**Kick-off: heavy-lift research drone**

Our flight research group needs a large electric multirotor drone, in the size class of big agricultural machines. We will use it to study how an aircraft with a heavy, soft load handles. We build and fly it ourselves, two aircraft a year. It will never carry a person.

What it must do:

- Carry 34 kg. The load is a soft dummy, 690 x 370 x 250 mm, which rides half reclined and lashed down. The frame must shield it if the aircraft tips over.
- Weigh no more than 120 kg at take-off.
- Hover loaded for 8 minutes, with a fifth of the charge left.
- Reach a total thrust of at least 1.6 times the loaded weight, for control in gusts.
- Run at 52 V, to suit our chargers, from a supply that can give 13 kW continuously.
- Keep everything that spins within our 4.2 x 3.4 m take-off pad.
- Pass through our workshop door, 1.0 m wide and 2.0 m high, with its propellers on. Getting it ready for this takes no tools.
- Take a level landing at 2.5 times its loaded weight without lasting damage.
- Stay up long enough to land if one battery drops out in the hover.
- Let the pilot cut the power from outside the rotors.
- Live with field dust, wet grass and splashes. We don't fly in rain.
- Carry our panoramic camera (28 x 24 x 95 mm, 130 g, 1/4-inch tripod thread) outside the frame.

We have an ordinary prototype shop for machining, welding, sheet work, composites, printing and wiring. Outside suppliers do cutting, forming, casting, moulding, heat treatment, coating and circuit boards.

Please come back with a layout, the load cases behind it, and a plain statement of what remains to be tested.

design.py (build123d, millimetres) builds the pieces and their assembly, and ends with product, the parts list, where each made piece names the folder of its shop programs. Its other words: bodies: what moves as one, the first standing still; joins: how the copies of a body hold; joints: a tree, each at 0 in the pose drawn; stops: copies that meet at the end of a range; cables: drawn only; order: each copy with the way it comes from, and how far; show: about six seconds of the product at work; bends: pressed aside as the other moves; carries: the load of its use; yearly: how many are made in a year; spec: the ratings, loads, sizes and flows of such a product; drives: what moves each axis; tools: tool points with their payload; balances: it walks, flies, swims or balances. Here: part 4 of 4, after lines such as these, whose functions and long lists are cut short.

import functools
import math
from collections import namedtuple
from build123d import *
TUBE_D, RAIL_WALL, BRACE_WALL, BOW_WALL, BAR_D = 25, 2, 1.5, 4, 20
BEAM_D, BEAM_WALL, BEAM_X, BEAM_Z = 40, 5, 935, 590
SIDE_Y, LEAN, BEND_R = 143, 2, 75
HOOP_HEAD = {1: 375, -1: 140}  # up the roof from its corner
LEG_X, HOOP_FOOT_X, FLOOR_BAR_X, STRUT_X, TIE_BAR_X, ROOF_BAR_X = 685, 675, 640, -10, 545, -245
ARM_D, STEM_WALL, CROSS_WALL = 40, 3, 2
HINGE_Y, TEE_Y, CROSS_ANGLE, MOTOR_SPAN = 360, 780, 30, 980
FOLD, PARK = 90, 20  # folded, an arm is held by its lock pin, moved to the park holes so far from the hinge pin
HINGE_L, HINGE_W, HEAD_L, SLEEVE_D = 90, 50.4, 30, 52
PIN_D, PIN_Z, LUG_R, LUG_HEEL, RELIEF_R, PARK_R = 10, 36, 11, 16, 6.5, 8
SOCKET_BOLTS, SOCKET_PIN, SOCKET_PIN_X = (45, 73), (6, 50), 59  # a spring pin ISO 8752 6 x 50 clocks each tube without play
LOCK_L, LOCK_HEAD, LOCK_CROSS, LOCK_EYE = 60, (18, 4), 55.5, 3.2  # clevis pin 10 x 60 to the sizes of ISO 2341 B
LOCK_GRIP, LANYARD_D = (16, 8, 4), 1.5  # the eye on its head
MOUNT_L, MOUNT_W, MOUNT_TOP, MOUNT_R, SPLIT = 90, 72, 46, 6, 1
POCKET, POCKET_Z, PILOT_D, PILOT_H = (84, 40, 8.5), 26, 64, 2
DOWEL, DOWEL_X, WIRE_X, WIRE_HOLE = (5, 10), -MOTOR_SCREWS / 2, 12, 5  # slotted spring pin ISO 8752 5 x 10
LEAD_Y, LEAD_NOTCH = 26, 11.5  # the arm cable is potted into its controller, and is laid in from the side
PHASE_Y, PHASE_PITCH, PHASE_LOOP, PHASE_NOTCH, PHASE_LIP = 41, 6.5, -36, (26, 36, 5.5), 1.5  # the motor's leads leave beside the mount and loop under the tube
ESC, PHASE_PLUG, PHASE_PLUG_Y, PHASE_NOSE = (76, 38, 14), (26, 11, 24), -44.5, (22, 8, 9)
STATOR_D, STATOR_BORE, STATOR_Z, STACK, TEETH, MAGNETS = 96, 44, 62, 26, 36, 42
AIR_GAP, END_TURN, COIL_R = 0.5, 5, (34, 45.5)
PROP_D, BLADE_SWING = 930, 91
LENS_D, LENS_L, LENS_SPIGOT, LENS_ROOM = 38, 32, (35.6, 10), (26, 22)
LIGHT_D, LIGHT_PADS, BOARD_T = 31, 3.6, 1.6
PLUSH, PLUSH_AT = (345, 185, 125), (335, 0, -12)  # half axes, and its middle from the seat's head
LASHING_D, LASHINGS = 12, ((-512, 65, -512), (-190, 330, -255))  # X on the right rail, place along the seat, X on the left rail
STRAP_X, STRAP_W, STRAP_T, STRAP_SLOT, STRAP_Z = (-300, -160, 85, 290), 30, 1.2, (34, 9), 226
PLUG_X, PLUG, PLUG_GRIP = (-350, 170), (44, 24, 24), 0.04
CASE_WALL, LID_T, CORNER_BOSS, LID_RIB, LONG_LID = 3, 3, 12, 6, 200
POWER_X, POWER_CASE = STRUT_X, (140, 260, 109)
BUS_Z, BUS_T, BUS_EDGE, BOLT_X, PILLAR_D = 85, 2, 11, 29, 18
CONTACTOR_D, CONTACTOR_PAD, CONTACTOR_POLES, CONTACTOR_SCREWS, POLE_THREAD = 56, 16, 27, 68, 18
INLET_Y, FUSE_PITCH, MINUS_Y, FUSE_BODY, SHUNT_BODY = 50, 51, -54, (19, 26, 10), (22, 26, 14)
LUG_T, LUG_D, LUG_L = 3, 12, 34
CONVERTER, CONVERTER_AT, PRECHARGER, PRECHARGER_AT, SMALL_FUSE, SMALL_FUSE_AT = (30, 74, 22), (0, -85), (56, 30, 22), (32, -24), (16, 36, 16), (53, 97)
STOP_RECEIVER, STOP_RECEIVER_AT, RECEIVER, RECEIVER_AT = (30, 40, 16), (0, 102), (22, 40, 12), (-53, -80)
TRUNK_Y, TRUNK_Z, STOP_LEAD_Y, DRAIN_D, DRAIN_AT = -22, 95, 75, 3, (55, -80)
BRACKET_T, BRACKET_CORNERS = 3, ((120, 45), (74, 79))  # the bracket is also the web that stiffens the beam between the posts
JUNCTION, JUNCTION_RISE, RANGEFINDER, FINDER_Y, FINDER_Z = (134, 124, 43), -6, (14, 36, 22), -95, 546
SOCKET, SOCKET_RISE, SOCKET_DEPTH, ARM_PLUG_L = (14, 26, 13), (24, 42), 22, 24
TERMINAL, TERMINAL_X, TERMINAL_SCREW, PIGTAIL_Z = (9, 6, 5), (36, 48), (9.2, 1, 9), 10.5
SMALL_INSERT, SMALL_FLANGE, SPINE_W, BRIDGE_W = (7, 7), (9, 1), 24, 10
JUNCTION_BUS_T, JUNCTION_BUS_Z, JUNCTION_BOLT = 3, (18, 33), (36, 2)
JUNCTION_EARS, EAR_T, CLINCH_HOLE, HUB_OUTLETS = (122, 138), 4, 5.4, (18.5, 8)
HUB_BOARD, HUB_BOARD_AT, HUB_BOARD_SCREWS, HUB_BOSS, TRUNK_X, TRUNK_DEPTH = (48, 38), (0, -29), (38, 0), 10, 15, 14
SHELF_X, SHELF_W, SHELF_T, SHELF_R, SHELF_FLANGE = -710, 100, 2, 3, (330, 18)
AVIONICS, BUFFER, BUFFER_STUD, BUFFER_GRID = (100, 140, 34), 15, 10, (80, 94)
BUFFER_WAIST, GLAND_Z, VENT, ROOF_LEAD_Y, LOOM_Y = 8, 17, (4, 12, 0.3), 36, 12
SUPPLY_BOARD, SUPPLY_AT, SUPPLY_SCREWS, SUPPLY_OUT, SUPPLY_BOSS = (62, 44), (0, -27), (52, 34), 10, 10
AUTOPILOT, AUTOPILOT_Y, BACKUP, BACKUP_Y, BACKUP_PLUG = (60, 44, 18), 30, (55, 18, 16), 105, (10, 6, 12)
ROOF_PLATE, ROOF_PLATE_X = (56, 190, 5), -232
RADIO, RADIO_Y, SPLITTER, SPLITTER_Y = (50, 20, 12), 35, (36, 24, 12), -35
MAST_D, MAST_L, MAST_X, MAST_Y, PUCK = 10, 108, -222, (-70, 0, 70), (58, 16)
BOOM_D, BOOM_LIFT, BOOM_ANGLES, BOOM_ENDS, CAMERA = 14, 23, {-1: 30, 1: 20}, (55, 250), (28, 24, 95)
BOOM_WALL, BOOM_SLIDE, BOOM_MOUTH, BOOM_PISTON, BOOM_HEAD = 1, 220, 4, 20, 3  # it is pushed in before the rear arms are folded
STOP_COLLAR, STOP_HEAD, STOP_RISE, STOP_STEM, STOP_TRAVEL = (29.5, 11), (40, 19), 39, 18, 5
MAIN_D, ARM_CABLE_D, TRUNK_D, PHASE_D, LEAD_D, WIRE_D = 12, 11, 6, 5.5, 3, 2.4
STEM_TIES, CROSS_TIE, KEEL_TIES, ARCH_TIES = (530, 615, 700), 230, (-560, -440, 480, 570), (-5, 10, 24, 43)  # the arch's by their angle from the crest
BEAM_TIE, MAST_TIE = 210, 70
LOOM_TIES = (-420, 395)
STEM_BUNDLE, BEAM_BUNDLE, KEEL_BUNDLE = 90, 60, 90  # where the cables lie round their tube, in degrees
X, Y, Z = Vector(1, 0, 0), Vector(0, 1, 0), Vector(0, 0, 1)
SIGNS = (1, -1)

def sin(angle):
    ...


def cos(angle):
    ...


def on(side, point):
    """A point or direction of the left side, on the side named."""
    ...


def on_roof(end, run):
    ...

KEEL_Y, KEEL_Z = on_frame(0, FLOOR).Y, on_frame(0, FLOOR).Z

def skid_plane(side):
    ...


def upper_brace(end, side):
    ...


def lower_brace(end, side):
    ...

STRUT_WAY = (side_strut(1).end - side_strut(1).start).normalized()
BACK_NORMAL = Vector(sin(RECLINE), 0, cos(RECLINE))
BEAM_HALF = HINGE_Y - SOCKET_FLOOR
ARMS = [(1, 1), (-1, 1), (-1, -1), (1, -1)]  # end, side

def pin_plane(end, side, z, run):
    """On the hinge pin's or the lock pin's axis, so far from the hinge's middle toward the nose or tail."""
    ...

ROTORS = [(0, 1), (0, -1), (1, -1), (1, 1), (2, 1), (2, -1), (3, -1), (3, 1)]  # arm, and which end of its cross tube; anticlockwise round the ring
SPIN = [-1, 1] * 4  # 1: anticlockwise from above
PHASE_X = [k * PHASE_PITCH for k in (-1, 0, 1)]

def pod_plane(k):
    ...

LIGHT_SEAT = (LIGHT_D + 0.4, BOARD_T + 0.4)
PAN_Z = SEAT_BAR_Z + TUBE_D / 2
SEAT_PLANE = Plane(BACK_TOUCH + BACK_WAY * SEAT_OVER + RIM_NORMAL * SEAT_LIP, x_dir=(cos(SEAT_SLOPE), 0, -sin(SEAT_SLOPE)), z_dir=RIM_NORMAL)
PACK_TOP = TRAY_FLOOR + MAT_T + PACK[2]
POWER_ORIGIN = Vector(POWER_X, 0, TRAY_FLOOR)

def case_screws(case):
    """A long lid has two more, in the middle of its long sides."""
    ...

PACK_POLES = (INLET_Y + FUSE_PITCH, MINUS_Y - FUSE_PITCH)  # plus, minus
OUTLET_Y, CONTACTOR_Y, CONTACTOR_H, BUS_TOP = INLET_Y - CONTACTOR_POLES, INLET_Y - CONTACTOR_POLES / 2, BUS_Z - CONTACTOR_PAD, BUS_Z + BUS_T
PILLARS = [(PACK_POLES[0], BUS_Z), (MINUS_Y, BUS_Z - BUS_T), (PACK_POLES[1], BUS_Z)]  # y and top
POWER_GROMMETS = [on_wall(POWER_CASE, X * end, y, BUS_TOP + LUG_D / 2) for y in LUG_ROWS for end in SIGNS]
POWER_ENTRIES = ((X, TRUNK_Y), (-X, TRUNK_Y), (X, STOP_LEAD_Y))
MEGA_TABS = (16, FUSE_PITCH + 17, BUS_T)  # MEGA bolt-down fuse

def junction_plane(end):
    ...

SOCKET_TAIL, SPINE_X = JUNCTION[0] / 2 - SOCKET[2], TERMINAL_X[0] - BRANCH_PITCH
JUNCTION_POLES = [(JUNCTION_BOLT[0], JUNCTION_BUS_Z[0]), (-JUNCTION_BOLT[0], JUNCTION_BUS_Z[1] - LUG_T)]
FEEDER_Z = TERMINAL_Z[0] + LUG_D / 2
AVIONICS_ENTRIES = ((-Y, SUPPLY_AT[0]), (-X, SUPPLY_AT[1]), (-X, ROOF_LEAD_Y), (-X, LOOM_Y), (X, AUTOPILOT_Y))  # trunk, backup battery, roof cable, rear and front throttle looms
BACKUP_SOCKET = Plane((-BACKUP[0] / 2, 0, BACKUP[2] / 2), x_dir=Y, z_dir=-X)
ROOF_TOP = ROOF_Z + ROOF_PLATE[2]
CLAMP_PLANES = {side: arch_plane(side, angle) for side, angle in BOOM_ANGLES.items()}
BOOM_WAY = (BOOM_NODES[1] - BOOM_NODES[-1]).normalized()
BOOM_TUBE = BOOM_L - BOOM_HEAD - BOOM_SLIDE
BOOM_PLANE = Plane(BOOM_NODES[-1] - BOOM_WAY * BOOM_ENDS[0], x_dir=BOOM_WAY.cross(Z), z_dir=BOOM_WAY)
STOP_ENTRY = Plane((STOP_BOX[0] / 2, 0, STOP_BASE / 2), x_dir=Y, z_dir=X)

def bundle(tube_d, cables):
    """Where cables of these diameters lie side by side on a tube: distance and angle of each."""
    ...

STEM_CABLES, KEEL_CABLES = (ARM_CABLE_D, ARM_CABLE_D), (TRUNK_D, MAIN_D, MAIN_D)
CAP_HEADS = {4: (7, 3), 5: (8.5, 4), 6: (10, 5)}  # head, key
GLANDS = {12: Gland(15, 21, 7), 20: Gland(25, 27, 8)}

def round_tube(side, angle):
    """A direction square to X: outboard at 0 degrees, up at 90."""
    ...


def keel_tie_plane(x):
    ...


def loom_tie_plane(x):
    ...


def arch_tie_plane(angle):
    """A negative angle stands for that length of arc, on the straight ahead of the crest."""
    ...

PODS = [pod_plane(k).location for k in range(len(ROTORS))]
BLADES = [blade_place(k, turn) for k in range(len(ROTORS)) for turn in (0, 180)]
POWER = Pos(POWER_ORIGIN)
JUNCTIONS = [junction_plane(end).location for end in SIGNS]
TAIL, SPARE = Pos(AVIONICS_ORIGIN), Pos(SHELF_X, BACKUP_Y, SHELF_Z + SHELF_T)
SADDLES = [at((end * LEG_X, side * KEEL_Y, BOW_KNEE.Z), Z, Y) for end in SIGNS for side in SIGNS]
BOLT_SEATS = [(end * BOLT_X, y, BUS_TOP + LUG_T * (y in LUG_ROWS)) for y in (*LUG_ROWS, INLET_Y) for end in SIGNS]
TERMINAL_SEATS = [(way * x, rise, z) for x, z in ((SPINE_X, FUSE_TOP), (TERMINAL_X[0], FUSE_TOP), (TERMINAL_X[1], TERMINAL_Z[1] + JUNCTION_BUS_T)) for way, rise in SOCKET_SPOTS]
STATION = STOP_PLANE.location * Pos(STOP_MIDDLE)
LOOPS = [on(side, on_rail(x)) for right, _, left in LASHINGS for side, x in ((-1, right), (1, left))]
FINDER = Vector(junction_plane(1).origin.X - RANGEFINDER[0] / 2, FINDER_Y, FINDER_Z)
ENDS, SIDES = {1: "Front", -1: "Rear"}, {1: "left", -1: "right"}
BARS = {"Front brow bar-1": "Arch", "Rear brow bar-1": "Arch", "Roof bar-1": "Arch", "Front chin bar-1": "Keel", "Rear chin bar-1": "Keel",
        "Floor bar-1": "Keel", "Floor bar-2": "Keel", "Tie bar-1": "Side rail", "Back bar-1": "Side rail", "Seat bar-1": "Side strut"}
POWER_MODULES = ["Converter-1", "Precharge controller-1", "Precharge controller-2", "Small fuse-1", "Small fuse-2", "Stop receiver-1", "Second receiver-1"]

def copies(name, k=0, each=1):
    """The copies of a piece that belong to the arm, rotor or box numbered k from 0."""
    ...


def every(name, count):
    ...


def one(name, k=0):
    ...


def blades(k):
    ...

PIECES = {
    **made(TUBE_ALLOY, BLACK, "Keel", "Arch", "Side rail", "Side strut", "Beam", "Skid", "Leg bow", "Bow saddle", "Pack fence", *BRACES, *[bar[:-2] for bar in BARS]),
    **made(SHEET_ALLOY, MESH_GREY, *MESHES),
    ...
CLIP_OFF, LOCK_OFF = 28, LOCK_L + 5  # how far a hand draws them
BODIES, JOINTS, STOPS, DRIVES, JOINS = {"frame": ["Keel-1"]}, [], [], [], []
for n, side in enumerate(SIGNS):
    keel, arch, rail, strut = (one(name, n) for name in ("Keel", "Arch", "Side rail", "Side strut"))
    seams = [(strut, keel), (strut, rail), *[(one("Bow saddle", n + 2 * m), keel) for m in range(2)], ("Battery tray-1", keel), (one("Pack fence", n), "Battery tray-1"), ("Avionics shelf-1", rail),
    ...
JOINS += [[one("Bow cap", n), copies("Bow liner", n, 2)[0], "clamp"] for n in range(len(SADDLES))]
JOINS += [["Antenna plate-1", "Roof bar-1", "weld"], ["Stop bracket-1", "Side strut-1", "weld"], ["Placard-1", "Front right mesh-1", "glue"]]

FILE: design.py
for a, (end, side) in enumerate(ARMS):
    arm, fork, tongue, stem = f"arm {a + 1}", one("Hinge fork", a), one("Hinge tongue", a), one("Stem", a)
    BODIES[arm] = [tongue, stem, one("Cross tube", a), *copies("Hinge bush", a, 2), *copies("Socket bolt", 2 * a + 1, 2), *copies("Socket nut", 2 * a + 1, 2),
                   one("Socket pin", 2 * a + 1), *copies("Stem tie", a, len(STEM_TIES))]
    BODIES[f"lock pin {a + 1}"], BODIES[f"lock clip {a + 1}"] = [one("Lock pin", a)], [one("Lock clip", a)]
    JOINTS += [{"name": f"clip {a + 1}", "type": "slide", "on": "frame", "moves": f"lock clip {a + 1}", "at": list(pin_plane(end, side, -PIN_Z, HINGE_W / 2 - LOCK_CROSS).origin),
                "axis": [0, 0, -1], "range": [0, CLIP_OFF], "comes_out": True, "holds_by": [one("Lock clip", a), one("Lock pin", a)]},
               {"name": f"lock {a + 1}", "type": "slide", "on": "frame", "moves": f"lock pin {a + 1}", "at": list(pin_plane(end, side, -PIN_Z, 0).origin),
                "axis": [end, 0, 0], "range": [0, LOCK_OFF], "comes_out": True, "after": {f"clip {a + 1}": CLIP_OFF}},
               {"name": f"fold {a + 1}", "type": "hinge", "on": "frame", "moves": arm, "at": list(pin_plane(end, side, PIN_Z, 0).origin), "axis": [side, 0, 0],
                "range": [0, FOLD], "after": {f"clip {a + 1}": CLIP_OFF, f"lock {a + 1}": LOCK_OFF, **({"boom": BOOM_SLIDE} if end < 0 else {})}}]
    STOPS += [{"joint": f"fold {a + 1}", "at": angle, "between": [tongue, fork]} for angle in (0, FOLD)] + [{"joint": f"lock {a + 1}", "at": 0, "between": [one("Lock pin", a), fork]}]
    JOINS += [[fork, one("Beam", SIGNS.index(end)), "glue"], [tongue, stem, "glue"], [stem, one("Cross tube", a), "weld"]]
    JOINS += [[one("Hinge bumper", a), fork, "glue"], *[[pin, half, "press"] for pin, half in zip(copies("Socket pin", a, 2), (fork, tongue))]]
    JOINS += [[bush, tongue, "press"] for bush in copies("Hinge bush", a, 2)] + [[tie, stem, "tie"] for tie in copies("Stem tie", a, len(STEM_TIES))]
    JOINS.append([one("Beam tie", a), one("Beam", SIGNS.index(end)), "tie"])

for k, (a, _) in enumerate(ROTORS):
    rotor, tube = f"rotor {k + 1}", one("Cross tube", a)
    mount, base, core, bell, shaft, lens = (one(name, k) for name in ("Motor mount", "Motor base", "Stator core", "Bell", "Motor shaft", "Light lens"))
    BODIES[f"arm {a + 1}"] += [mount, base, core, lens, *copies("Clamp cap", k, 2), *copies("Motor screw", k, 4), *copies("Bearing outer ring", k, 2),
                               *[one(name, k) for name in ("Dowel", "Wire sleeve", "Speed controller", "Phase plug", "Phase grommet", "Stator winding", "Outer spacer", "Wave washer", "Circlip",
                                                           "Light board", "Cross tie")]]
    BODIES[rotor] = [bell, shaft, *[one(name, k) for name in ("Magnet ring", "Inner spacer", "Retainer washer", "Retainer screw", "Blade hub", "Hub plate")],
                     *copies("Hub screw", k, 4), *copies("Blade washer", k, 4),
                     *[copy for name in ("Bearing inner ring", "Blade screw", "Disc spring", "Blade nut washer", "Blade nut") for copy in copies(name, k, 2)]]
    JOINTS.append({"name": rotor, "type": "hinge", "on": f"arm {a + 1}", "moves": rotor, "at": list(pod_plane(k).origin + Z * STATOR_Z), "axis": [0, 0, SPIN[k]]})
    DRIVES.append({"joint": rotor, "by": [core, one("Magnet ring", k)], "rated": 7.1, "peak": 11, "speed": 3450 * 6, "brake": False})  # 3,450 rpm; the loaded hover asks 6.8 at the tail
    for n, blade in enumerate(blades(k)):
        name = f"blade {k + 1}{'ab'[n]}"
        BODIES[name] = [blade]
        JOINTS.append({"name": name, "type": "hinge", "on": rotor, "moves": name, "at": list(BLADES[2 * k + n].position), "axis": [0, 0, 1],
                       "range": [-BLADE_SWING, BLADE_SWING], "holds_by": [copies("Blade washer", 2 * k + n, 2)[1], blade]})
        STOPS += [{"joint": name, "at": way * BLADE_SWING, "between": [blade, one("Blade hub", k)]} for way in SIGNS]
    JOINS += [[one("Dowel", k), mount, "press"], [one("Wire sleeve", k), mount, "press"], [core, base, "glue"], [one("Magnet ring", k), bell, "glue"], [shaft, bell, "press"],
              [one("Circlip", k), base, "snap"], [one("Cross tie", k), tube, "tie"]]
    JOINS.append([copies("Bearing outer ring", k, 2)[1], base, "press"])  # a light K7 fit against the lip; the lower ring slides in H7; both drawn at the nominal size
    JOINS += [[one("Phase grommet", k), base, "glue"], [one("Phase plug", k), one("Speed controller", k), "press"]]  # plugged by hand and latched
    JOINS += [[inner, shaft, "press"] for inner in copies("Bearing inner ring", k, 2)]  # a k5 fit that the retainer clamps, drawn at the nominal size
    JOINS += [[one("Speed controller", k), mount, "glue"], [lens, tube, "glue"], [one("Light board", k), lens, "glue"]]  # silicone, which is cut to change them

BODIES["stop button"] = ["Stop button-1"]
JOINTS.append({"name": "emergency stop", "type": "slide", "on": "frame", "moves": "stop button", "at": list(STATION.position), "axis": list(-STRUT_WAY), "range": [0, STOP_TRAVEL],
               "holds_by": ["Stop lid-1", "Stop button-1"]})

BODIES["camera"] = ["Boom extension-1", "Camera-1"]
JOINTS.append({"name": "boom", "type": "slide", "on": "frame", "moves": "camera", "at": list(BOOM_PLANE.origin + BOOM_WAY * BOOM_TUBE), "axis": list(-BOOM_WAY), "range": [0, BOOM_SLIDE],
               "holds_by": ["Camera boom-1", "Boom extension-1"]})
STOPS += [{"joint": "boom", "at": travel, "between": ["Boom extension-1", "Camera boom-1"]} for travel in (0, BOOM_SLIDE)]

PACKS = ["Rear battery pack-1", "Front battery pack-1"]
for n, pack in enumerate(PACKS):
    case, sockets = one("Junction case", n), copies("Arm socket", n, 4)
    JOINS += [[one("Battery mat", n), "Battery tray-1", "glue"], *[[nut_, one("Junction bracket", n), "press"] for nut_ in copies("Clinch nut", n, 4)]]
    JOINS += [[strap, "Battery tray-1", "tie"] for strap in copies("Battery strap", n, 2)]  # buckled
    JOINS += [[pack, one("Battery mat", n), "rests"]]  # two straps draw it down on the mat
    JOINS += [[one(plug, n), pack, "press"] for plug in ("Plus plug", "Minus plug")]  # plugged by hand and latched
    JOINS += [[plug, socket, "press"] for plug, socket in zip(copies("Arm plug", n, 4), sockets)]  # plugged by hand and latched
    JOINS += [[nut_, case, "press"] for nut_ in copies("Junction insert", n, 2) + copies("Fuse insert", n, 4)]  # melted in, knurled
    JOINS += [[socket, case, "glue"] for socket in sockets]  # silicone, which is cut to change one
    JOINS += [[guard, case, "snap"] for guard in copies("Junction relief", n, 3)] + [[one("Junction gasket", n), one("Junction lid", n), "glue"]]
for n, clamp in enumerate(("Left boom clamp-1", "Right boom clamp-1")):
    JOINS += [[clamp, "Camera boom-1", "glue"], *[[nut_, clamp, "press"] for nut_ in copies("Clamp insert", n, 2)]]  # the inserts are melted in, knurled
JOINS += [[nut_, "Power case-1", "press"] for nut_ in every("Power insert", 2 * len(PILLARS)) + every("Lid insert", len(case_screws(POWER_CASE)))]  # melted in, knurled
JOINS += [*[[module, "Power case-1", "glue"] for module in POWER_MODULES], ["Rangefinder-1", "Junction bracket-1", "glue"], ["Flight controller-1", "Avionics case-1", "glue"],
          *[[module, "Antenna plate-1", "glue"] for module in ("Radio-1", "Bus splitter-1")]]  # foam tape, which is cut to change a module
JOINS += [["Backup battery-1", "Avionics shelf-1", "glue"], ["Backup plug-1", "Backup battery-1", "press"]]  # hook-and-loop tape, and plugged by hand
JOINS += [["Avionics gasket-1", "Avionics case-1", "glue"], ["Vent membrane-1", "Avionics case-1", "glue"], ["Power gasket-1", "Power lid-1", "glue"],
          *[[tie, "Keel-2", "tie"] for tie in every("Loom tie", len(LOOM_TIES))],
          *[[tie, "Keel-1", "tie"] for tie in every("Keel tie", len(KEEL_TIES))], *[[tie, "Arch-2", "tie"] for tie in every("Arch tie", len(ARCH_TIES))],
          *[[one("Mast tie", n), one("Antenna mast", n), "tie"] for n in range(len(MAST_Y))],
          *[[one("Lashing loop", n), one("Side rail", 1 - n % 2), "tie"] for n in range(len(LOOPS))]]
JOINS += [["Plush load-1", "Seat-1", "rests"]]  # the two lashing cords hold it down


# ---------------------------------------------------------------- Order of assembly

def put(names, way=None, travel=60):
    step = {"put": [names] if isinstance(names, str) else list(names)}
    return {**step, "from": [round(v, 4) for v in Vector(way).normalized()], "travel": travel} if way is not None else step


def laid(names, how):
    return {"put": list(names), "in_place": how}


def side_steps(n, side):
    lower, upper = ([(f"{ENDS[end]} {SIDES[side]} {level} brace-1", brace(end, side)) for end in SIGNS] for level, brace in (("lower", lower_brace), ("upper", upper_brace)))
    return [put(one("Keel", n)), put(one("Side strut", n), on(side, STRUT_WAY)), *[put(name, brace.end - brace.start) for name, brace in lower],
            put(one("Side rail", n), round_tube(side, 76)), *[put(name, brace.end - brace.start) for name, brace in upper], put(one("Arch", n), round_tube(side, 98), 120)]


def arm_steps(a, end, side):
    out, across = Y * side, X * end
    return [{"group": f"fork {a + 1}", "steps": [put(one("Hinge fork", a)), put(one("Hinge bumper", a), out, 30)]}, put(f"@fork {a + 1}", out, 120),
            put([one("Socket pin", 2 * a), *copies("Socket bolt", 2 * a, 2)], across, 80), put(copies("Socket nut", 2 * a, 2), -across, 30),
            {"group": f"tongue {a + 1}", "steps": [put(one("Hinge tongue", a)), *[put(bush, X * (-side * way), 30) for bush, way in zip(copies("Hinge bush", a, 2), SIGNS)]]},
            {"group": f"arm {a + 1}", "steps": [put(one("Cross tube", a)), put(one("Stem", a), -out), put(f"@tongue {a + 1}", -out, 120),
                                                put([one("Socket pin", 2 * a + 1), *copies("Socket bolt", 2 * a + 1, 2)], across, 80), put(copies("Socket nut", 2 * a + 1, 2), -across, 30)]},
            put(f"@arm {a + 1}", out), put(one("Hinge pin", a), across, 80), put(one("Hinge washer", a), -across, 30), put(one("Hinge nut", a), -across, 30),
            put(one("Lock pin", a), across, 80), put(one("Lock clip", a), -Z, CLIP_OFF)]


def drive_steps(k):
    bearings = list(zip(copies("Bearing outer ring", k, 2), copies("Bearing inner ring", k, 2)))
    return [{"group": f"bell {k + 1}", "steps": [put(one("Bell", k)), put(one("Motor shaft", k), Z), put(one("Magnet ring", k), -Z)]},
            {"group": f"motor {k + 1}", "steps": [put(one("Motor base", k)), put(bearings[1], -Z), put([one("Outer spacer", k), one("Inner spacer", k)], -Z), put(bearings[0], -Z),
                                                  put(one("Wave washer", k), -Z, 20), put(one("Circlip", k), -Z, 20), put([one("Stator core", k), one("Stator winding", k)], Z),
                                                  put(one("Phase grommet", k), pod_plane(k).y_dir, 20), put(f"@bell {k + 1}", Z),
                                                  put(one("Retainer washer", k), -Z, 20), put(one("Retainer screw", k), -Z, 30)]},
            {"group": f"mount {k + 1}", "steps": [put(one("Motor mount", k)), put([one("Dowel", k), one("Wire sleeve", k)], Z, 40), put(one("Speed controller", k), Z, 40)]},
            {"group": f"light {k + 1}", "steps": [put(one("Light lens", k)), put(one("Light board", k), -pod_plane(k).x_dir, 20)]},
            put(f"@mount {k + 1}", Z), put(f"@light {k + 1}", pod_plane(k).x_dir, 30), put(f"@motor {k + 1}", Z, 30)]


def propeller_steps(k):
    washers = copies("Blade washer", k, 4)
    stack = [washers[::2], blades(k), washers[1::2], copies("Disc spring", k, 2), one("Hub plate", k), copies("Blade nut washer", k, 2), copies("Blade nut", k, 2)]
    return [{"group": f"propeller {k + 1}", "steps": [put(one("Blade hub", k)), put(copies("Blade screw", k, 2), -Z, 45), *[put(layer, Z, 40) for layer in stack]]},
            put(f"@propeller {k + 1}", Z, 30), put(copies("Hub screw", k, 4), Z, 45)]


def gear_steps():
    down = [-skid_plane(side).y_dir for side in SIGNS]
    return [{"group": "landing gear", "steps": [put("Skid-1"), put(every("Leg bow", 2), -down[0]), put("Skid-2", down[1]),
                                                *[put(every("Bow liner", 2 * len(SADDLES))[n::2], Z * -way, 20) for n, way in enumerate(SIGNS)]]},
            put("@landing gear", -Z), put(every("Bow cap", len(SADDLES)), -Z, 30), put(every("Saddle screw", 2 * len(SADDLES)), -Z, 30)]


def gland_steps(name, entries):
    return [step for n, (out, _) in enumerate(entries) for step in (put(one(name, n), out, 20), put(one(f"{name} nut", n), -out, 10))]


def junction_steps(n, end):
    """The box is filled on the bench; the mains are laid in and the lid is shut on the aircraft."""
    inward, along = X * -end, junction_plane(end).x_dir
    screws, (plus, minus) = copies("Terminal screw", n, len(TERMINAL_SEATS)), copies("Junction lug", n, 2)
    bench = [put(one("Junction case", n)), put(copies("Junction insert", n, 2) + copies("Fuse insert", n, 4), inward), put(copies("Junction relief", n, 3), -Z, 20),
             put(one("Signal board", n), inward), put(copies("Signal board screw", n, 2), inward), *[put(copies("Arm socket", 2 * n + m, 2), along * way, 40) for m, way in enumerate(SIGNS)],
             put(one("Junction busbar", n), inward), put(copies("Branch fuse", n, 4), inward), put(screws[:8], inward)]
    return [{"group": f"junction {n + 1}", "steps": bench}, put(f"@junction {n + 1}", inward), put(copies("Junction case screw", n, 4), inward),
            put([plus, minus, *copies("Junction grommet", n, 2)], inward), put(one("Minus busbar", n), inward), put([*screws[8:], *copies("Junction washer", n, 2)], inward),
            put(copies("Junction bolt", n, 2), inward),
            {"group": f"junction lid {n + 1}", "steps": [put(one("Junction lid", n)), put(one("Junction gasket", n), -inward, 10)]}, put(f"@junction lid {n + 1}", inward, 20),
            put(copies("Junction lid screw", n, 4), inward, 20), *[put(copies("Arm plug", 2 * n + m, 2), along * way, 15) for m, way in enumerate(SIGNS)]]


def power_steps():
    """The box goes in open, and the mains are laid into it with their lugs and grommets on."""
    bolts, lugs = len(BOLT_SEATS), len(POWER_GROMMETS)
    bench = [put("Power case-1"), put(every("Power insert", 2 * len(PILLARS)) + every("Lid insert", len(case_screws(POWER_CASE))), Z), put(POWER_MODULES, Z, 130), put(every("Contactor", 2), Z, 120),
             put(every("Contactor screw", 4), Z, 120), *gland_steps("Power gland", POWER_ENTRIES), put(every("Link busbar", 2), Z), put(every("Fuse", 2) + every("Current sensor", 2), Z)]
    return [{"group": "power box", "steps": bench}, {"put": ["@power box"], "path": [[0, 0, 10], [250, 0, 0], [0, 0, 150]]}, put(every("Power case screw", 4) + every("Belly whip", 2), -Z, 30),
            put(every("Power lug", lugs) + every("Power grommet", lugs), Z, 35), put(every("Power washer", bolts), Z, 30), put(every("Power bolt", bolts), Z, 30)]


def avionics_steps():
    glands = gland_steps("Gland", AVIONICS_ENTRIES)
    return [{"group": "avionics", "steps": [put("Avionics case-1"), put(every("Rubber buffer", 4), -Z, 20), put(every("Buffer nut", 4), Z, 40), *glands, put("Vent membrane-1", X, 10),
                                            put(["Supply board-1", "Flight controller-1"], Z, 40), put(every("Supply board screw", 4), Z, 40), put("Avionics gasket-1", Z, 20),
                                            put("Avionics lid-1", Z, 20), put(every("Avionics lid screw", 4), Z, 20)]},
            {"put": ["@avionics"], "path": [[0, 0, 80], [300, 0, 0]]}, {"put": every("Shelf nut", 4), "path": [[0, 0, -70], [300, 0, 0], [0, -400, 0]]},
            put("Backup battery-1", Z, 30), put("Backup plug-1", -X, 15)]


COUNT = len(ROTORS)
THROUGH_SIDE = [[25, 0, 55], [200, 0, 235], [0, -600, 0]]  # up, forward, and out between the side rail and the arch
ORDER = [
    *side_steps(0, 1), put([*BARS, "Avionics shelf-1"], -Y), {"group": "right side", "steps": side_steps(1, -1)}, put("@right side", -Y),
    put(every("Beam", 2), Y, 2 * BEAM_HALF), put(every("Bow saddle", len(SADDLES)), -Z, 30),
    *[step for n, end in enumerate(SIGNS) for step in ({"group": f"bracket {n + 1}", "steps": [put(one("Junction bracket", n)), put(copies("Clinch nut", n, 4), X * end, 10)]},
                                                       put(f"@bracket {n + 1}", X * -end))],
    put("Stop bracket-1", X),
    {"group": "tray", "steps": [put("Battery tray-1"), put(every("Pack fence", 2), Z, 120)]}, put("@tray", -Z, 110), put("Antenna plate-1", Z),
    *[put([f"{end} {SIDES[side]} mesh-1" for end in ENDS.values()], Y * side, 260) for side in SIGNS], put("Nose mesh-1", X + Z), put("Tail mesh-1", Z - X),
    put("Placard-1", -Y), *gear_steps(), put(every("Skid pad", 4), -Z, 30), *[put(one("Beam collar", n), Y * side, 200) for n, side in enumerate(SIGNS)],
    *[step for a, arm in enumerate(ARMS) for step in arm_steps(a, *arm)],
    *[step for k in range(COUNT) for step in drive_steps(k)], put(every("Clamp cap", 2 * COUNT), -Z, 40), put(every("Motor screw", 4 * COUNT), -Z, 80),
    put(every("Phase plug", COUNT), -Z, 20),
    *[step for n, end in enumerate(SIGNS) for step in junction_steps(n, end)],
    *power_steps(), put("Rangefinder-1", -X, 30), put(every("Battery mat", 2), Z, 110),
    *avionics_steps(),
    put(["Radio-1", "Bus splitter-1", *every("Antenna mast", 3)], Z), put(every("Mast screw", 3), -Z, 30), put([*every("Antenna", 3), "Roof whip-1"], Z, 12),
    *[{"group": f"{SIDES[side]} clamp", "steps": [put(f"{SIDES[side].title()} boom clamp-1"), put(copies("Clamp insert", n, 2), -CLAMP_PLANES[side].z_dir, 20)]} for n, side in enumerate(SIGNS)],
    *[step for n, side in enumerate(SIGNS) for step in (put(f"@{SIDES[side]} clamp", CLAMP_PLANES[side].z_dir), put(one("Boom cap", n), -CLAMP_PLANES[side].z_dir, 30),
                                                         put(copies("Clamp screw", n, 2), -CLAMP_PLANES[side].z_dir, 30))],
    put(["Camera boom-1", "Boom extension-1"], BOOM_WAY, BOOM_TUBE), put("Camera-1", BOOM_WAY, 20),
    put("Stop base-1", STRUT_WAY, 30), put(every("Station screw", 2), STRUT_WAY, 40), put(every("Station nut", 2), -STRUT_WAY, 20), put("Stop gland-1", X, 20),
    put(["Stop lid-1", "Stop button-1"], STRUT_WAY, 30),
    {"put": ["Seat-1"], "path": THROUGH_SIDE}, *[put(copies(name, n, 2), way, 45) for name in ("Seat washer", "Seat bolt") for n, way in enumerate((BACK_NORMAL, Z))],
    put(copies("Seat nut", 0, 2), -BACK_NORMAL, 30), {"put": copies("Seat nut", 1, 2), "path": [[0, 0, -11], [100, 0, 0], [0, -400, 0]]},
    {"group": "power lid", "steps": [put("Power lid-1"), put("Power gasket-1", -Z, 10)]},  # it slides out under the seat, and is held by thumb screws
    {"put": ["@power lid"], "path": [[0, 0, 2.5], [100, 0, 0], [0, -300, 0]]}, put(every("Power lid screw", len(case_screws(POWER_CASE))), Z, 13),
    laid([*every("Beam tie", len(ARMS)), *every("Stem tie", len(ARMS) * len(STEM_TIES)), *every("Cross tie", COUNT), *every("Keel tie", len(KEEL_TIES)),
          *every("Loom tie", len(LOOM_TIES)), *every("Arch tie", len(ARCH_TIES)), *every("Mast tie", len(MAST_Y))], "tied"),
    *[step for k in range(COUNT) for step in propeller_steps(k)],
    # The packs go in last, by their handles, as they do before each flight: in over the right keel, down, and along the tray under the seat
    *[{"put": [pack], "path": [[0, 0, 11], [slide, 0, 0], [0, 0, 95], [0, -450, 0]]} for pack, slide in zip(PACKS, (-205, 110))],
    laid(every("Battery strap", len(STRAP_X)), "threaded"), put([*every("Plus plug", 2), *every("Minus plug", 2)], Z, 30),
    {"put": ["Plush load-1"], "path": THROUGH_SIDE}, laid(every("Lashing loop", len(LOOPS)), "tied"),
]


# ---------------------------------------------------------------- Cables

def run(body, d, *corners):
    """A cable's way on one body: straight from corner to corner, and round each at 3.3 diameters where there is room."""
    corners = [Vector(corner) for corner in corners]
    legs = [b - a for a, b in zip(corners, corners[1:])]
    room = [leg.length * (0.95 if k in (0, len(legs) - 1) else 0.49) for k, leg in enumerate(legs)]
    spots = [(corners[0], legs[0])]
    for k, (before, after) in enumerate(zip(legs, legs[1:])):
        half = before.get_angle(after) / 2
        back = min(max(3.3 * sin(half) / cos(half), 2) * d, room[k], room[k + 1])
        spots += [(corners[k + 1] - before.normalized() * back, before), (corners[k + 1] + after.normalized() * back, after)]
    return [[body, [round(v, 2) for v in point], [round(v, 3) for v in way.normalized()]] for point, way in spots + [(corners[-1], legs[-1])]]


def cable(d, colour, *corners, body="frame"):
    return {"d": d, "finish": f"{colour} rubber", "through": run(body, d, *corners)}


def within(place, *points):
    return [(place * Pos(point)).position for point in points]


def under_tie(plane, tube_d, cables, k, along=0):
    r, angle = bundle(tube_d, cables)[k]
    return plane.from_local_coords((r * cos(angle), r * sin(angle), along))

def arm_cable(k):
    """From the junction box along the beam, in a bow past the hinge, along the stem and under the cross tube to a speed controller."""
    a, way = ROTORS[k]
    (end, side), level = ARMS[a], int(way > 0)
    beside = lambda inward, y, up: Vector(end * (BEAM_X - inward), side * y, BEAM_Z + up)
    inward, up = BEAM_D / 2 + BRACKET_T + SOCKET_DEPTH, JUNCTION_RISE + SOCKET_RISE[level]
    r, angle = bundle(ARM_D, STEM_CABLES)[level]
    tied = lambda y, where=STEM_BUNDLE: beside(r * cos(where + angle), y, r * sin(where + angle))
    plug, bow = JUNCTION[0] / 2 + 2 + ARM_PLUG_L, inward + (13, 2)[level]
    fixed = run("frame", ARM_CABLE_D, beside(inward, plug, up), beside(inward, plug + 30, up), tied(BEAM_TIE - 25, BEAM_BUNDLE), tied(BEAM_TIE + 25, BEAM_BUNDLE),
                beside(bow, HINGE_Y - 70, up))
    round_tube = lambda out, angle, r=ARM_D / 2 + 10.5: (out - MOTOR_SPAN / 2, end * side * r * cos(angle), r * sin(angle))  # up at 90 degrees
    tee = ([beside(-12, TEE_Y - 10, 31), *within(PODS[k], round_tube(52, 10, 42), round_tube(108, -35), round_tube(154, -62))] if level else
           within(PODS[k], round_tube(45, 10, 33), round_tube(120, -40, ARM_D / 2 + 12.5)))
    under = -bundle(ARM_D, (ARM_CABLE_D,))[0][0]
    pod = within(PODS[k], (CROSS_TIE - MOTOR_SPAN / 2 - 30, 0, under), (-170, 0, under), (-95, LEAD_Y, -24), (0, LEAD_Y, -24), (0, LEAD_Y, POCKET_Z + 5))
    moving = run(f"arm {a + 1}", ARM_CABLE_D, beside(bow, HINGE_Y + 70, up), tied(STEM_TIES[0] - 22 - 10 * level), tied(STEM_TIES[-1] + 25), *tee, *pod)
    return {"d": ARM_CABLE_D, "finish": "black rubber", "through": fixed + moving}


def lanyard(a):
    """From an eyelet under a socket bolt's head to the lock pin; it reaches the park holes too."""
    end, side = ARMS[a]
    spot = lambda y, z: (end * (BEAM_X + HINGE_W / 2 + LOCK_HEAD[1] + LOCK_GRIP[1] / 2), side * (HINGE_Y - y), BEAM_Z + z)
    eyelet, low = (end * (BEAM_X + HINGE_W / 2 + 1), side * (HINGE_Y - SOCKET_BOLTS[1]), BEAM_Z - CAP_HEADS[6][0] / 2), -PIN_Z - LOCK_L
    return {"d": LANYARD_D, "finish": "stainless steel", "through": run("frame", LANYARD_D, eyelet, spot(SOCKET_BOLTS[1], -PIN_Z), spot(SOCKET_BOLTS[1] - 5, low + 20))
            + run(f"lock pin {a + 1}", LANYARD_D, spot(30, low + 20), spot(20, -PIN_Z), spot(0, -PIN_Z))}


def pod_leads(k):
    """Three phases from the winding, in a loop under the tube, to their plug; the light's two wires are drawn out of the tube's end and soldered on before the lens goes in."""
    arm, board = f"arm {ROTORS[k][0] + 1}", MOUNT_L / 2 - LENS_SPIGOT[1] + LIGHT_SEAT[1] - BOARD_T
    loop = [(PHASE_Y, STATOR_Z - END_TURN), (PHASE_Y, PHASE_LOOP), (PHASE_PLUG_Y, PHASE_LOOP), (PHASE_PLUG_Y, POCKET_Z - PHASE_PLUG[2])]
    return [*[cable(PHASE_D, colour, *within(PODS[k], *[(x, y, z) for y, z in loop]), body=arm) for colour, x in zip(("black", "red", "black"), PHASE_X)],
            *[cable(1.4, colour, *within(PODS[k], (WIRE_X, way * 0.8, POCKET_Z), (WIRE_X, way * 0.8, 0), (board, way * LIGHT_PADS / 2, 0)), body=arm) for colour, way in zip(("black", "red"), SIGNS)]]


def lug_end(end, y):
    return POWER_ORIGIN + Vector(end * (BOLT_X + LUG_L), y, BUS_TOP + LUG_D / 2)


def pack_lead(end, y, colour):
    plug, lug = Vector(PLUG_X[end > 0] - end * (PLUG[0] - PLUG[1] / 2), y, PACK_TOP + PLUG[2] / 2), lug_end(end, y)
    return cable(MAIN_D, colour, plug, plug - X * end * 25, lug + X * end * 40, lug)


def trunk_socket(end, side):
    """On a signal board: the left one takes the trunk from the power box, the right one passes it on, and the middle one takes the throttle loom."""
    return junction_plane(end).from_local_coords((-end * side * TRUNK_X, HUB_BOARD_AT[1] - HUB_BOARD[1] / 2, TRUNK_DEPTH))


def feeders(end):
    """The trunk, plus and minus: across to the left keel beside the power box, so that the pack lifts out, along it, and up into a junction box."""
    box, ties, outlet = junction_plane(end), [x for x in KEEL_TIES if x * end > 0], CONVERTER_AT[1] + CONVERTER[1] / 2 - 10
    poles = [box.from_local_coords((x, JUNCTION_BOLT[1] - LUG_L, FEEDER_Z)) for x, _ in JUNCTION_POLES]
    inside = [(end * 8, outlet, CASE_WALL + CONVERTER[2]), (end * 8, outlet, 52), (end * 40, TRUNK_Y, 52), (end * 40, TRUNK_Y, TRUNK_Z)]
    starts = [within(POWER, *inside), [lug_end(end, OUTLET_Y)], [lug_end(end, MINUS_Y)]]
    cables = []
    for k, (d, colour, finish) in enumerate(zip(KEEL_CABLES, ("grey", "red", "black"), (trunk_socket(end, 1), *poles))):
        first, last = (under_tie(keel_tie_plane(pick(ties, key=abs)), TUBE_D, KEEL_CABLES, k, end * along) for pick, along in ((min, -45), (max, (15, 32, 38)[k])))
        start, across, over = starts[k][-1], POWER_X + end * (135 + 15 * k), [last + Vector(end * 4, 16, 40), last + Vector(end * 20, -45, 75)] * (d < MAIN_D)  # the trunk crosses over the mains
        if colour == "red" and end > 0:  # the front box faces the other way, so plus crosses over minus
            over = [last + Vector(50, -32, 70)]
        hump = [(across, OUTLET_Y, KEEL_Z + 17)] * (d < MAIN_D)
        cables.append(cable(d, colour, *starts[k], (across, start.Y, start.Z), *hump, (across, first.Y, first.Z + 10), first, last, *over, (finish.X, finish.Y, BEAM_Z - 110 - 40 * k), finish))
    return cables


def throttle_looms():
    """Four throttle lines and a return from the flight controller to each signal board; the front loom keeps away from the mains, under the right keel."""
    front, rear, turn = trunk_socket(1, 0), trunk_socket(-1, 0), FLOOR_BAR_X - 22
    under = under_tie(loom_tie_plane(0), TUBE_D, (TRUNK_D,), 0)
    ahead, astern = within(TAIL, (AUTOPILOT[0] / 2, AUTOPILOT_Y, GLAND_Z), (-AUTOPILOT[0] / 2, LOOM_Y, GLAND_Z))
    return [cable(TRUNK_D, "black", ahead, (-turn, ahead.Y, ahead.Z), (-turn, ahead.Y, under.Z), (-turn, under.Y, under.Z), (turn, under.Y, under.Z), (turn, -90, under.Z),
                  (turn, -60, KEEL_Z + 40), (front.X + 5, -60, KEEL_Z + 140), (front.X, 0, BEAM_Z - 130), front),
            cable(TRUNK_D, "black", astern, (SHELF_X - 120, astern.Y, astern.Z), (SHELF_X - 120, 0, BEAM_Z - 100), (rear.X, 0, BEAM_Z - 100), rear)]


def tail_cables():
    """The trunk on to the supply board, the rangefinder's lead, the backup battery's, and the roof cable up the right arch."""
    tied = lambda angle, along=0, lift=0: under_tie(arch_tie_plane(angle), TUBE_D + 2 * lift, (TRUNK_D,), 0, along)
    outside = [tied(angle, along) for angle in ARCH_TIES[:-1] for along in (-14, 14)]
    outside[2:4] = [tied(3), *outside[2:4], tied(sum(ARCH_TIES[1:3]) / 2, 0, 1)]
    outside += [tied(BOOM_ANGLES[-1], along, 15) for along in (-18, 18)] + [tied(ARCH_TIES[-1] - 5, 0, 2)] + [tied(ARCH_TIES[-1], along) for along in (-14, 14)]
    under = on(-1, on_roof(-1, HOOP_HEAD[-1] + 85)) + Vector(35, 10, -25)
    rear, front, behind, side = trunk_socket(-1, -1), trunk_socket(1, -1), -AVIONICS[0] / 2 - 42, -AVIONICS[1] / 2 - 42
    plug, finder, low = (SPARE * BACKUP_SOCKET.location * Pos(0, 0, BACKUP_PLUG[2])).position, FINDER + Vector(-RANGEFINDER[0], 0, RANGEFINDER[2]) / 2, BEAM_Z - 100
    return [cable(TRUNK_D, "grey", *within(TAIL, (0, SUPPLY_AT[1] - SUPPLY_BOARD[1] / 2, GLAND_Z), (0, side, GLAND_Z), (behind, side, GLAND_Z)),
                  (SHELF_X + behind, side, low), (SHELF_X + behind, rear.Y, low), (rear.X, rear.Y, low), rear),
            cable(TRUNK_D, "grey", front, (front.X, front.Y, low), (finder.X - 48, front.Y - 32, low), finder - X * 48, finder),
            cable(TRUNK_D, "black", *within(TAIL, (-SUPPLY_BOARD[0] / 2, SUPPLY_AT[1], GLAND_Z), (behind, SUPPLY_AT[1], GLAND_Z)),
                  (SHELF_X + behind, LOOM_Y + 5, plug.Z), (SHELF_X + behind, plug.Y, plug.Z), plug),
            cable(TRUNK_D, "black", (ROOF_PLATE_X - SPLITTER[0] / 2, SPLITTER_Y, ROOF_TOP + 6), (ROOF_BAR_X - 26, SPLITTER_Y, ROOF_TOP + 6),
                  (ROOF_BAR_X - 26, 2 - SIDE_Y, ROOF_TOP + 2), tied(ARCH_TIES[0], -42, 2),
                  *outside, under, *within(TAIL, (behind, ROOF_LEAD_Y, GLAND_Z + 80), (behind, ROOF_LEAD_Y, GLAND_Z), (-AUTOPILOT[0] / 2, ROOF_LEAD_Y, GLAND_Z)))]


def power_box_wires(end):
    """One pack's half of the box. The thin wires end in ring terminals under the bars' nearest bolts, and are drawn to the bars' edges"""
    (px, py), (fx, fy), (cx, cy), low, top = PRECHARGER_AT, SMALL_FUSE_AT, CONVERTER_AT, CASE_WALL + 7, CASE_WALL + PRECHARGER[2]
    near, far, coil, bus = py + PRECHARGER[1] / 2, py - PRECHARGER[1] / 2, CONTACTOR_D / 2 * cos(45), BUS_Z + BUS_T / 2
    wire = lambda d, colour, *corners: cable(d, colour, *within(POWER, *[(end * x, y, z) for x, y, z in corners]))
    return [wire(WIRE_D, "red", (BOLT_X + MEGA_TABS[0] / 2, INLET_Y, bus), (fx + 8, INLET_Y, bus), (fx + 8, INLET_Y, 45), (fx, fy - 10, 45), (fx, fy - 10, CASE_WALL + SMALL_FUSE[2])),  # pack to small fuse
            wire(WIRE_D, "red", (fx, fy - SMALL_FUSE[1] / 2, low), (fx, near, low)),  # small fuse to controller
            wire(WIRE_D, "black", (7, far + 6, top), (7, far + 6, bus - BUS_T), (7, MINUS_Y + BUS_EDGE, bus - BUS_T)),  # minus
            wire(WIRE_D, "red", (7, near - 6, top), (7, near - 6, bus), (7, OUTLET_Y - BUS_EDGE, bus)),  # precharge
            wire(LEAD_D, "black", (BOLT_X + coil, near - 4, top), (BOLT_X + coil, near - 4, 42), (BOLT_X + coil, CONTACTOR_Y - coil, 42)),  # coil
            wire(LEAD_D, "grey", (9, near, low), (9, STOP_RECEIVER_AT[1] - STOP_RECEIVER[1] / 2, low)),  # start and stop
            wire(LEAD_D, "red", (9, far, low), (9, cy + CONVERTER[1] / 2, low)),  # this pack's feed to the converter
            wire(LEAD_D, "grey", (BOLT_X - SHUNT_BODY[0] / 2, cy, bus), (6, cy, bus), (6, cy, CASE_WALL + CONVERTER[2]))]  # current sensor


def receiver_leads():
    """Both receivers to the converter's hub, and the stop button's two contacts to the stop receiver's terminals."""
    (x, y), low, foot = RECEIVER_AT, CASE_WALL + RECEIVER[2] / 2, STOP_RECEIVER_AT[1] - 12
    lead = within(POWER, (8, foot, CASE_WALL + STOP_RECEIVER[2]), (8, foot, 45), (45, STOP_LEAD_Y, 45), (45, STOP_LEAD_Y, TRUNK_Z), (115, STOP_LEAD_Y, TRUNK_Z),
                  (115, SIDE_Y - 15, TRUNK_Z + 18), (115, SIDE_Y + 40, TRUNK_Z + 45))
    station = within(STATION * STOP_ENTRY.location, (0, 0, GLANDS[20].height + 25), (0, 0, -GLANDS[20].thread))
    return [cable(LEAD_D, "grey", *within(POWER, (x + RECEIVER[0] / 2, y, low), (-CONVERTER[0] / 2, y, low))),
            cable(LEAD_D, "grey", *within(POWER, (0, STOP_RECEIVER_AT[1] - STOP_RECEIVER[1] / 2, low), (0, CONVERTER_AT[1] + CONVERTER[1] / 2, low))),  # link report
            cable(TRUNK_D, "black", *lead, station[0] - STRUT_WAY * 50, *station)]


def pigtails(box):
    """Each arm socket's throttle line, return and CAN pair, under the fuses to the signal board."""
    edge, level = HUB_BOARD_AT[1] + HUB_BOARD[1] / 2, HUB_BOSS + BOARD_T + 2
    return [cable(2.5, "grey", *within(box, (way * SOCKET_TAIL, rise, PIGTAIL_Z), (way * lane, rise, PIGTAIL_Z), (way * lane, 7, PIGTAIL_Z), (way * x, edge + 8, level), (way * x, edge, level)))
            for way in SIGNS for rise, x, lane in zip(SOCKET_RISE, HUB_OUTLETS, (HUB_OUTLETS[0] + 1, SPINE_W / 2 + 3))]


def avionics_leads():
    """Both supplies to the flight controller; on the roof, the three pucks and the radio to the splitter."""
    board, x, level, behind = SUPPLY_BOSS + BOARD_T + 5, MAST_X - bundle(MAST_D, (LEAD_D,))[0][0], ROOF_TOP + SPLITTER[2] / 2, ROOF_PLATE_X - 12
    near, far = (SPLITTER_Y + way * SPLITTER[1] / 2 for way in (-1, 1))
    ways = [[(x, MAST_Y[0], level), (x, near, level)], [(x, MAST_Y[1], level), (x, far, level)],
            [(x, MAST_Y[2], level + 20), (behind, RADIO_Y, level + 20), (behind, SPLITTER_Y, level + 20), (behind, SPLITTER_Y, ROOF_TOP + SPLITTER[2])]]
    return [*[cable(2.5, "black", *within(TAIL, (way * SUPPLY_OUT, SUPPLY_AT[1] + SUPPLY_BOARD[1] / 2, board), (way * SUPPLY_OUT, AUTOPILOT_Y - AUTOPILOT[1] / 2, board))) for way in SIGNS],
            *[cable(LEAD_D, "black", (x, y, ROOF_TOP + MAST_L), *way) for y, way in zip(MAST_Y, ways)],
            cable(LEAD_D, "black", (behind, RADIO_Y - RADIO[1] / 2, level), (behind, far, level))]


def lashing(n, over):
    """A cord from rail to rail; over: the angles on the load's section where it bears."""
    along = LASHINGS[n][1]
    size = (1 - ((along - PLUSH_AT[0]) / PLUSH[0]) ** 2) ** 0.4
    top = [(along, (PLUSH[1] * size + 7) * cos(angle), PLUSH_AT[2] + (PLUSH[2] * size + 7) * sin(angle)) for angle in over]
    right, left = (loop + Z * (TUBE_D / 2 + 3.5 + LASHING_D / 2) for loop in LOOPS[2 * n:2 * n + 2])
    return {**cable(LASHING_D, "", right, *within(SEAT_PLANE.location, *top), left), "finish": "#d9412e fabric"}


# Rails
#   52 V, 300 A in hover and 700 A for seconds: two 14S 30 Ah packs, each through its own 300 A fuse, contactor and current sensor to the link bars; 35 mm2 mains to both junction boxes.
#     Either pack carries a hover alone. A pack's plugs are dead until its contactor closes.
#   52 V, 8 x 100 A: a branch fuse for each arm socket; it clears a fault in one drive long before a pack's fuse.
#   52 V, 2 x 5 A: from ahead of each contactor, through a small fuse, to that pack's precharge controller. This holds its coil, and feeds the stop receiver and one input of the converter.
#   12 V, 2 x 2 A: the converter, for accessories only. One output takes the front trunk, the sensors and the second receiver; the other the rear trunk and the supply board.
#     Each signal board fuses what it passes on. No coil and no throttle line hangs on this rail: with it dead, the aircraft flies on.
#   5 V, 2 x 2 A: the supply board's two regulators, the second of which falls back on the 2S backup battery. They feed the flight controller, and through it the radio and the pucks.
#   5 V, 45 mA: each speed controller's light output.
# Loads and inputs
#   Each motor, 87 A at the peak: its 120 A speed controller, by three phase leads and their plug. There is no brake or encoder.
#   Throttles: each speed controller has its own PWM line, from the flight controller by a throttle loom, a signal board and its arm cable (2 x 8 mm2, PWM pair, CAN pair).
#   CAN 1, 250 kbit/s, at which its stubs of 1.5 m are allowed: flight controller, supply board, trunks and signal boards. It carries the speed controllers' telemetry and
#     stand-by throttles, both current sensors, the voltage monitor, the rangefinder, the stop receiver's link report and the second receiver, whose whip points down under the tray.
#   CAN 2: flight controller, roof cable and splitter, and from this the radio with its whip and the three pucks.
#   Start: only by the pilot's start key, through the stop receiver, from outside the ring. The receiver's two channels start the packs in turn.
#     The first controller finds the bus dead, charges it against the idling drives, and closes its contactor within 3 V of its pack, or gives up after 2 s.
#     The second finds the bus live, and closes only within 0.5 V. Each then latches, so that a lost link or a dead receiver opens nothing; the flight controller misses the link report and lands. Releasing a stop starts nothing.
#   Stop: the pilot's stop key, by the stop receiver, or the button, by the four-core stop lead with one contact in each coil's circuit. Neither passes the flight controller.
#   The camera has its own battery and card. The cage carries no current.
CABLES = [
    *[arm_cable(k) for k in range(COUNT)], *[lead for k in range(COUNT) for lead in pod_leads(k)],
    *[pack_lead(end, y, colour) for end in SIGNS for colour, y in zip(("red", "black"), PACK_POLES)],
    *feeders(1), *feeders(-1), *throttle_looms(), *tail_cables(), *power_box_wires(1), *power_box_wires(-1), *receiver_leads(), *avionics_leads(),
    *[lead for box in JUNCTIONS for lead in pigtails(box)], *[lanyard(a) for a in range(len(ARMS))],
    lashing(0, (125, 107, 90, 73, 55)), lashing(1, (100, 90, 80)),
]
SPOOL = [{f"rotor {k + 1}": 360 * turns for k in range(COUNT)} for turns in (2, 12)]
UNCLIP, UNPIN, FOLD_UP = ({f"{joint} {a + 1}": value for a in range(len(ARMS))} for joint, value in (("clip", CLIP_OFF), ("lock", LOCK_OFF), ("fold", FOLD)))

product = {
    "name": "Heavy-lift octocopter with a tube cage",
    "yearly": 2,
    "pieces": PIECES,
    "bodies": BODIES,
    "joins": JOINS,
    "joints": JOINTS,
    "stops": STOPS,
    "bends": [[one(soft, a), one(hard, a)] for a in range(len(ARMS)) for soft, hard in (("Lock clip", "Lock pin"), ("Hinge bumper", "Hinge tongue"))],
    "drives": DRIVES,
    "cables": CABLES,
    "tools": [{"on": "Seat-1", "at": [-200, 0, PAN_Z + 100], "payload_kg": 34}],
    "balances": True,
    "carries": [{"on": ["Seat-1"], "newtons": 340}],
    "order": ORDER,
    "show": [{"move": SPOOL[0], "seconds": 1.2}, {"light": True, "seconds": 0.3}, {"move": SPOOL[1], "seconds": 2.5, "steady": True},
             {"move": {**UNCLIP, "boom": BOOM_SLIDE}, "seconds": 0.5}, {"move": UNPIN, "seconds": 0.4}, {"move": FOLD_UP, "seconds": 1.8}],
    "spec": {"grams": 66000, "volts": 52, "watts": 13000, "loads": [{"on": one("Blade hub", k), "newtons": 245, "way": [0, 0, 1]} for k in (0, 1)]},
}
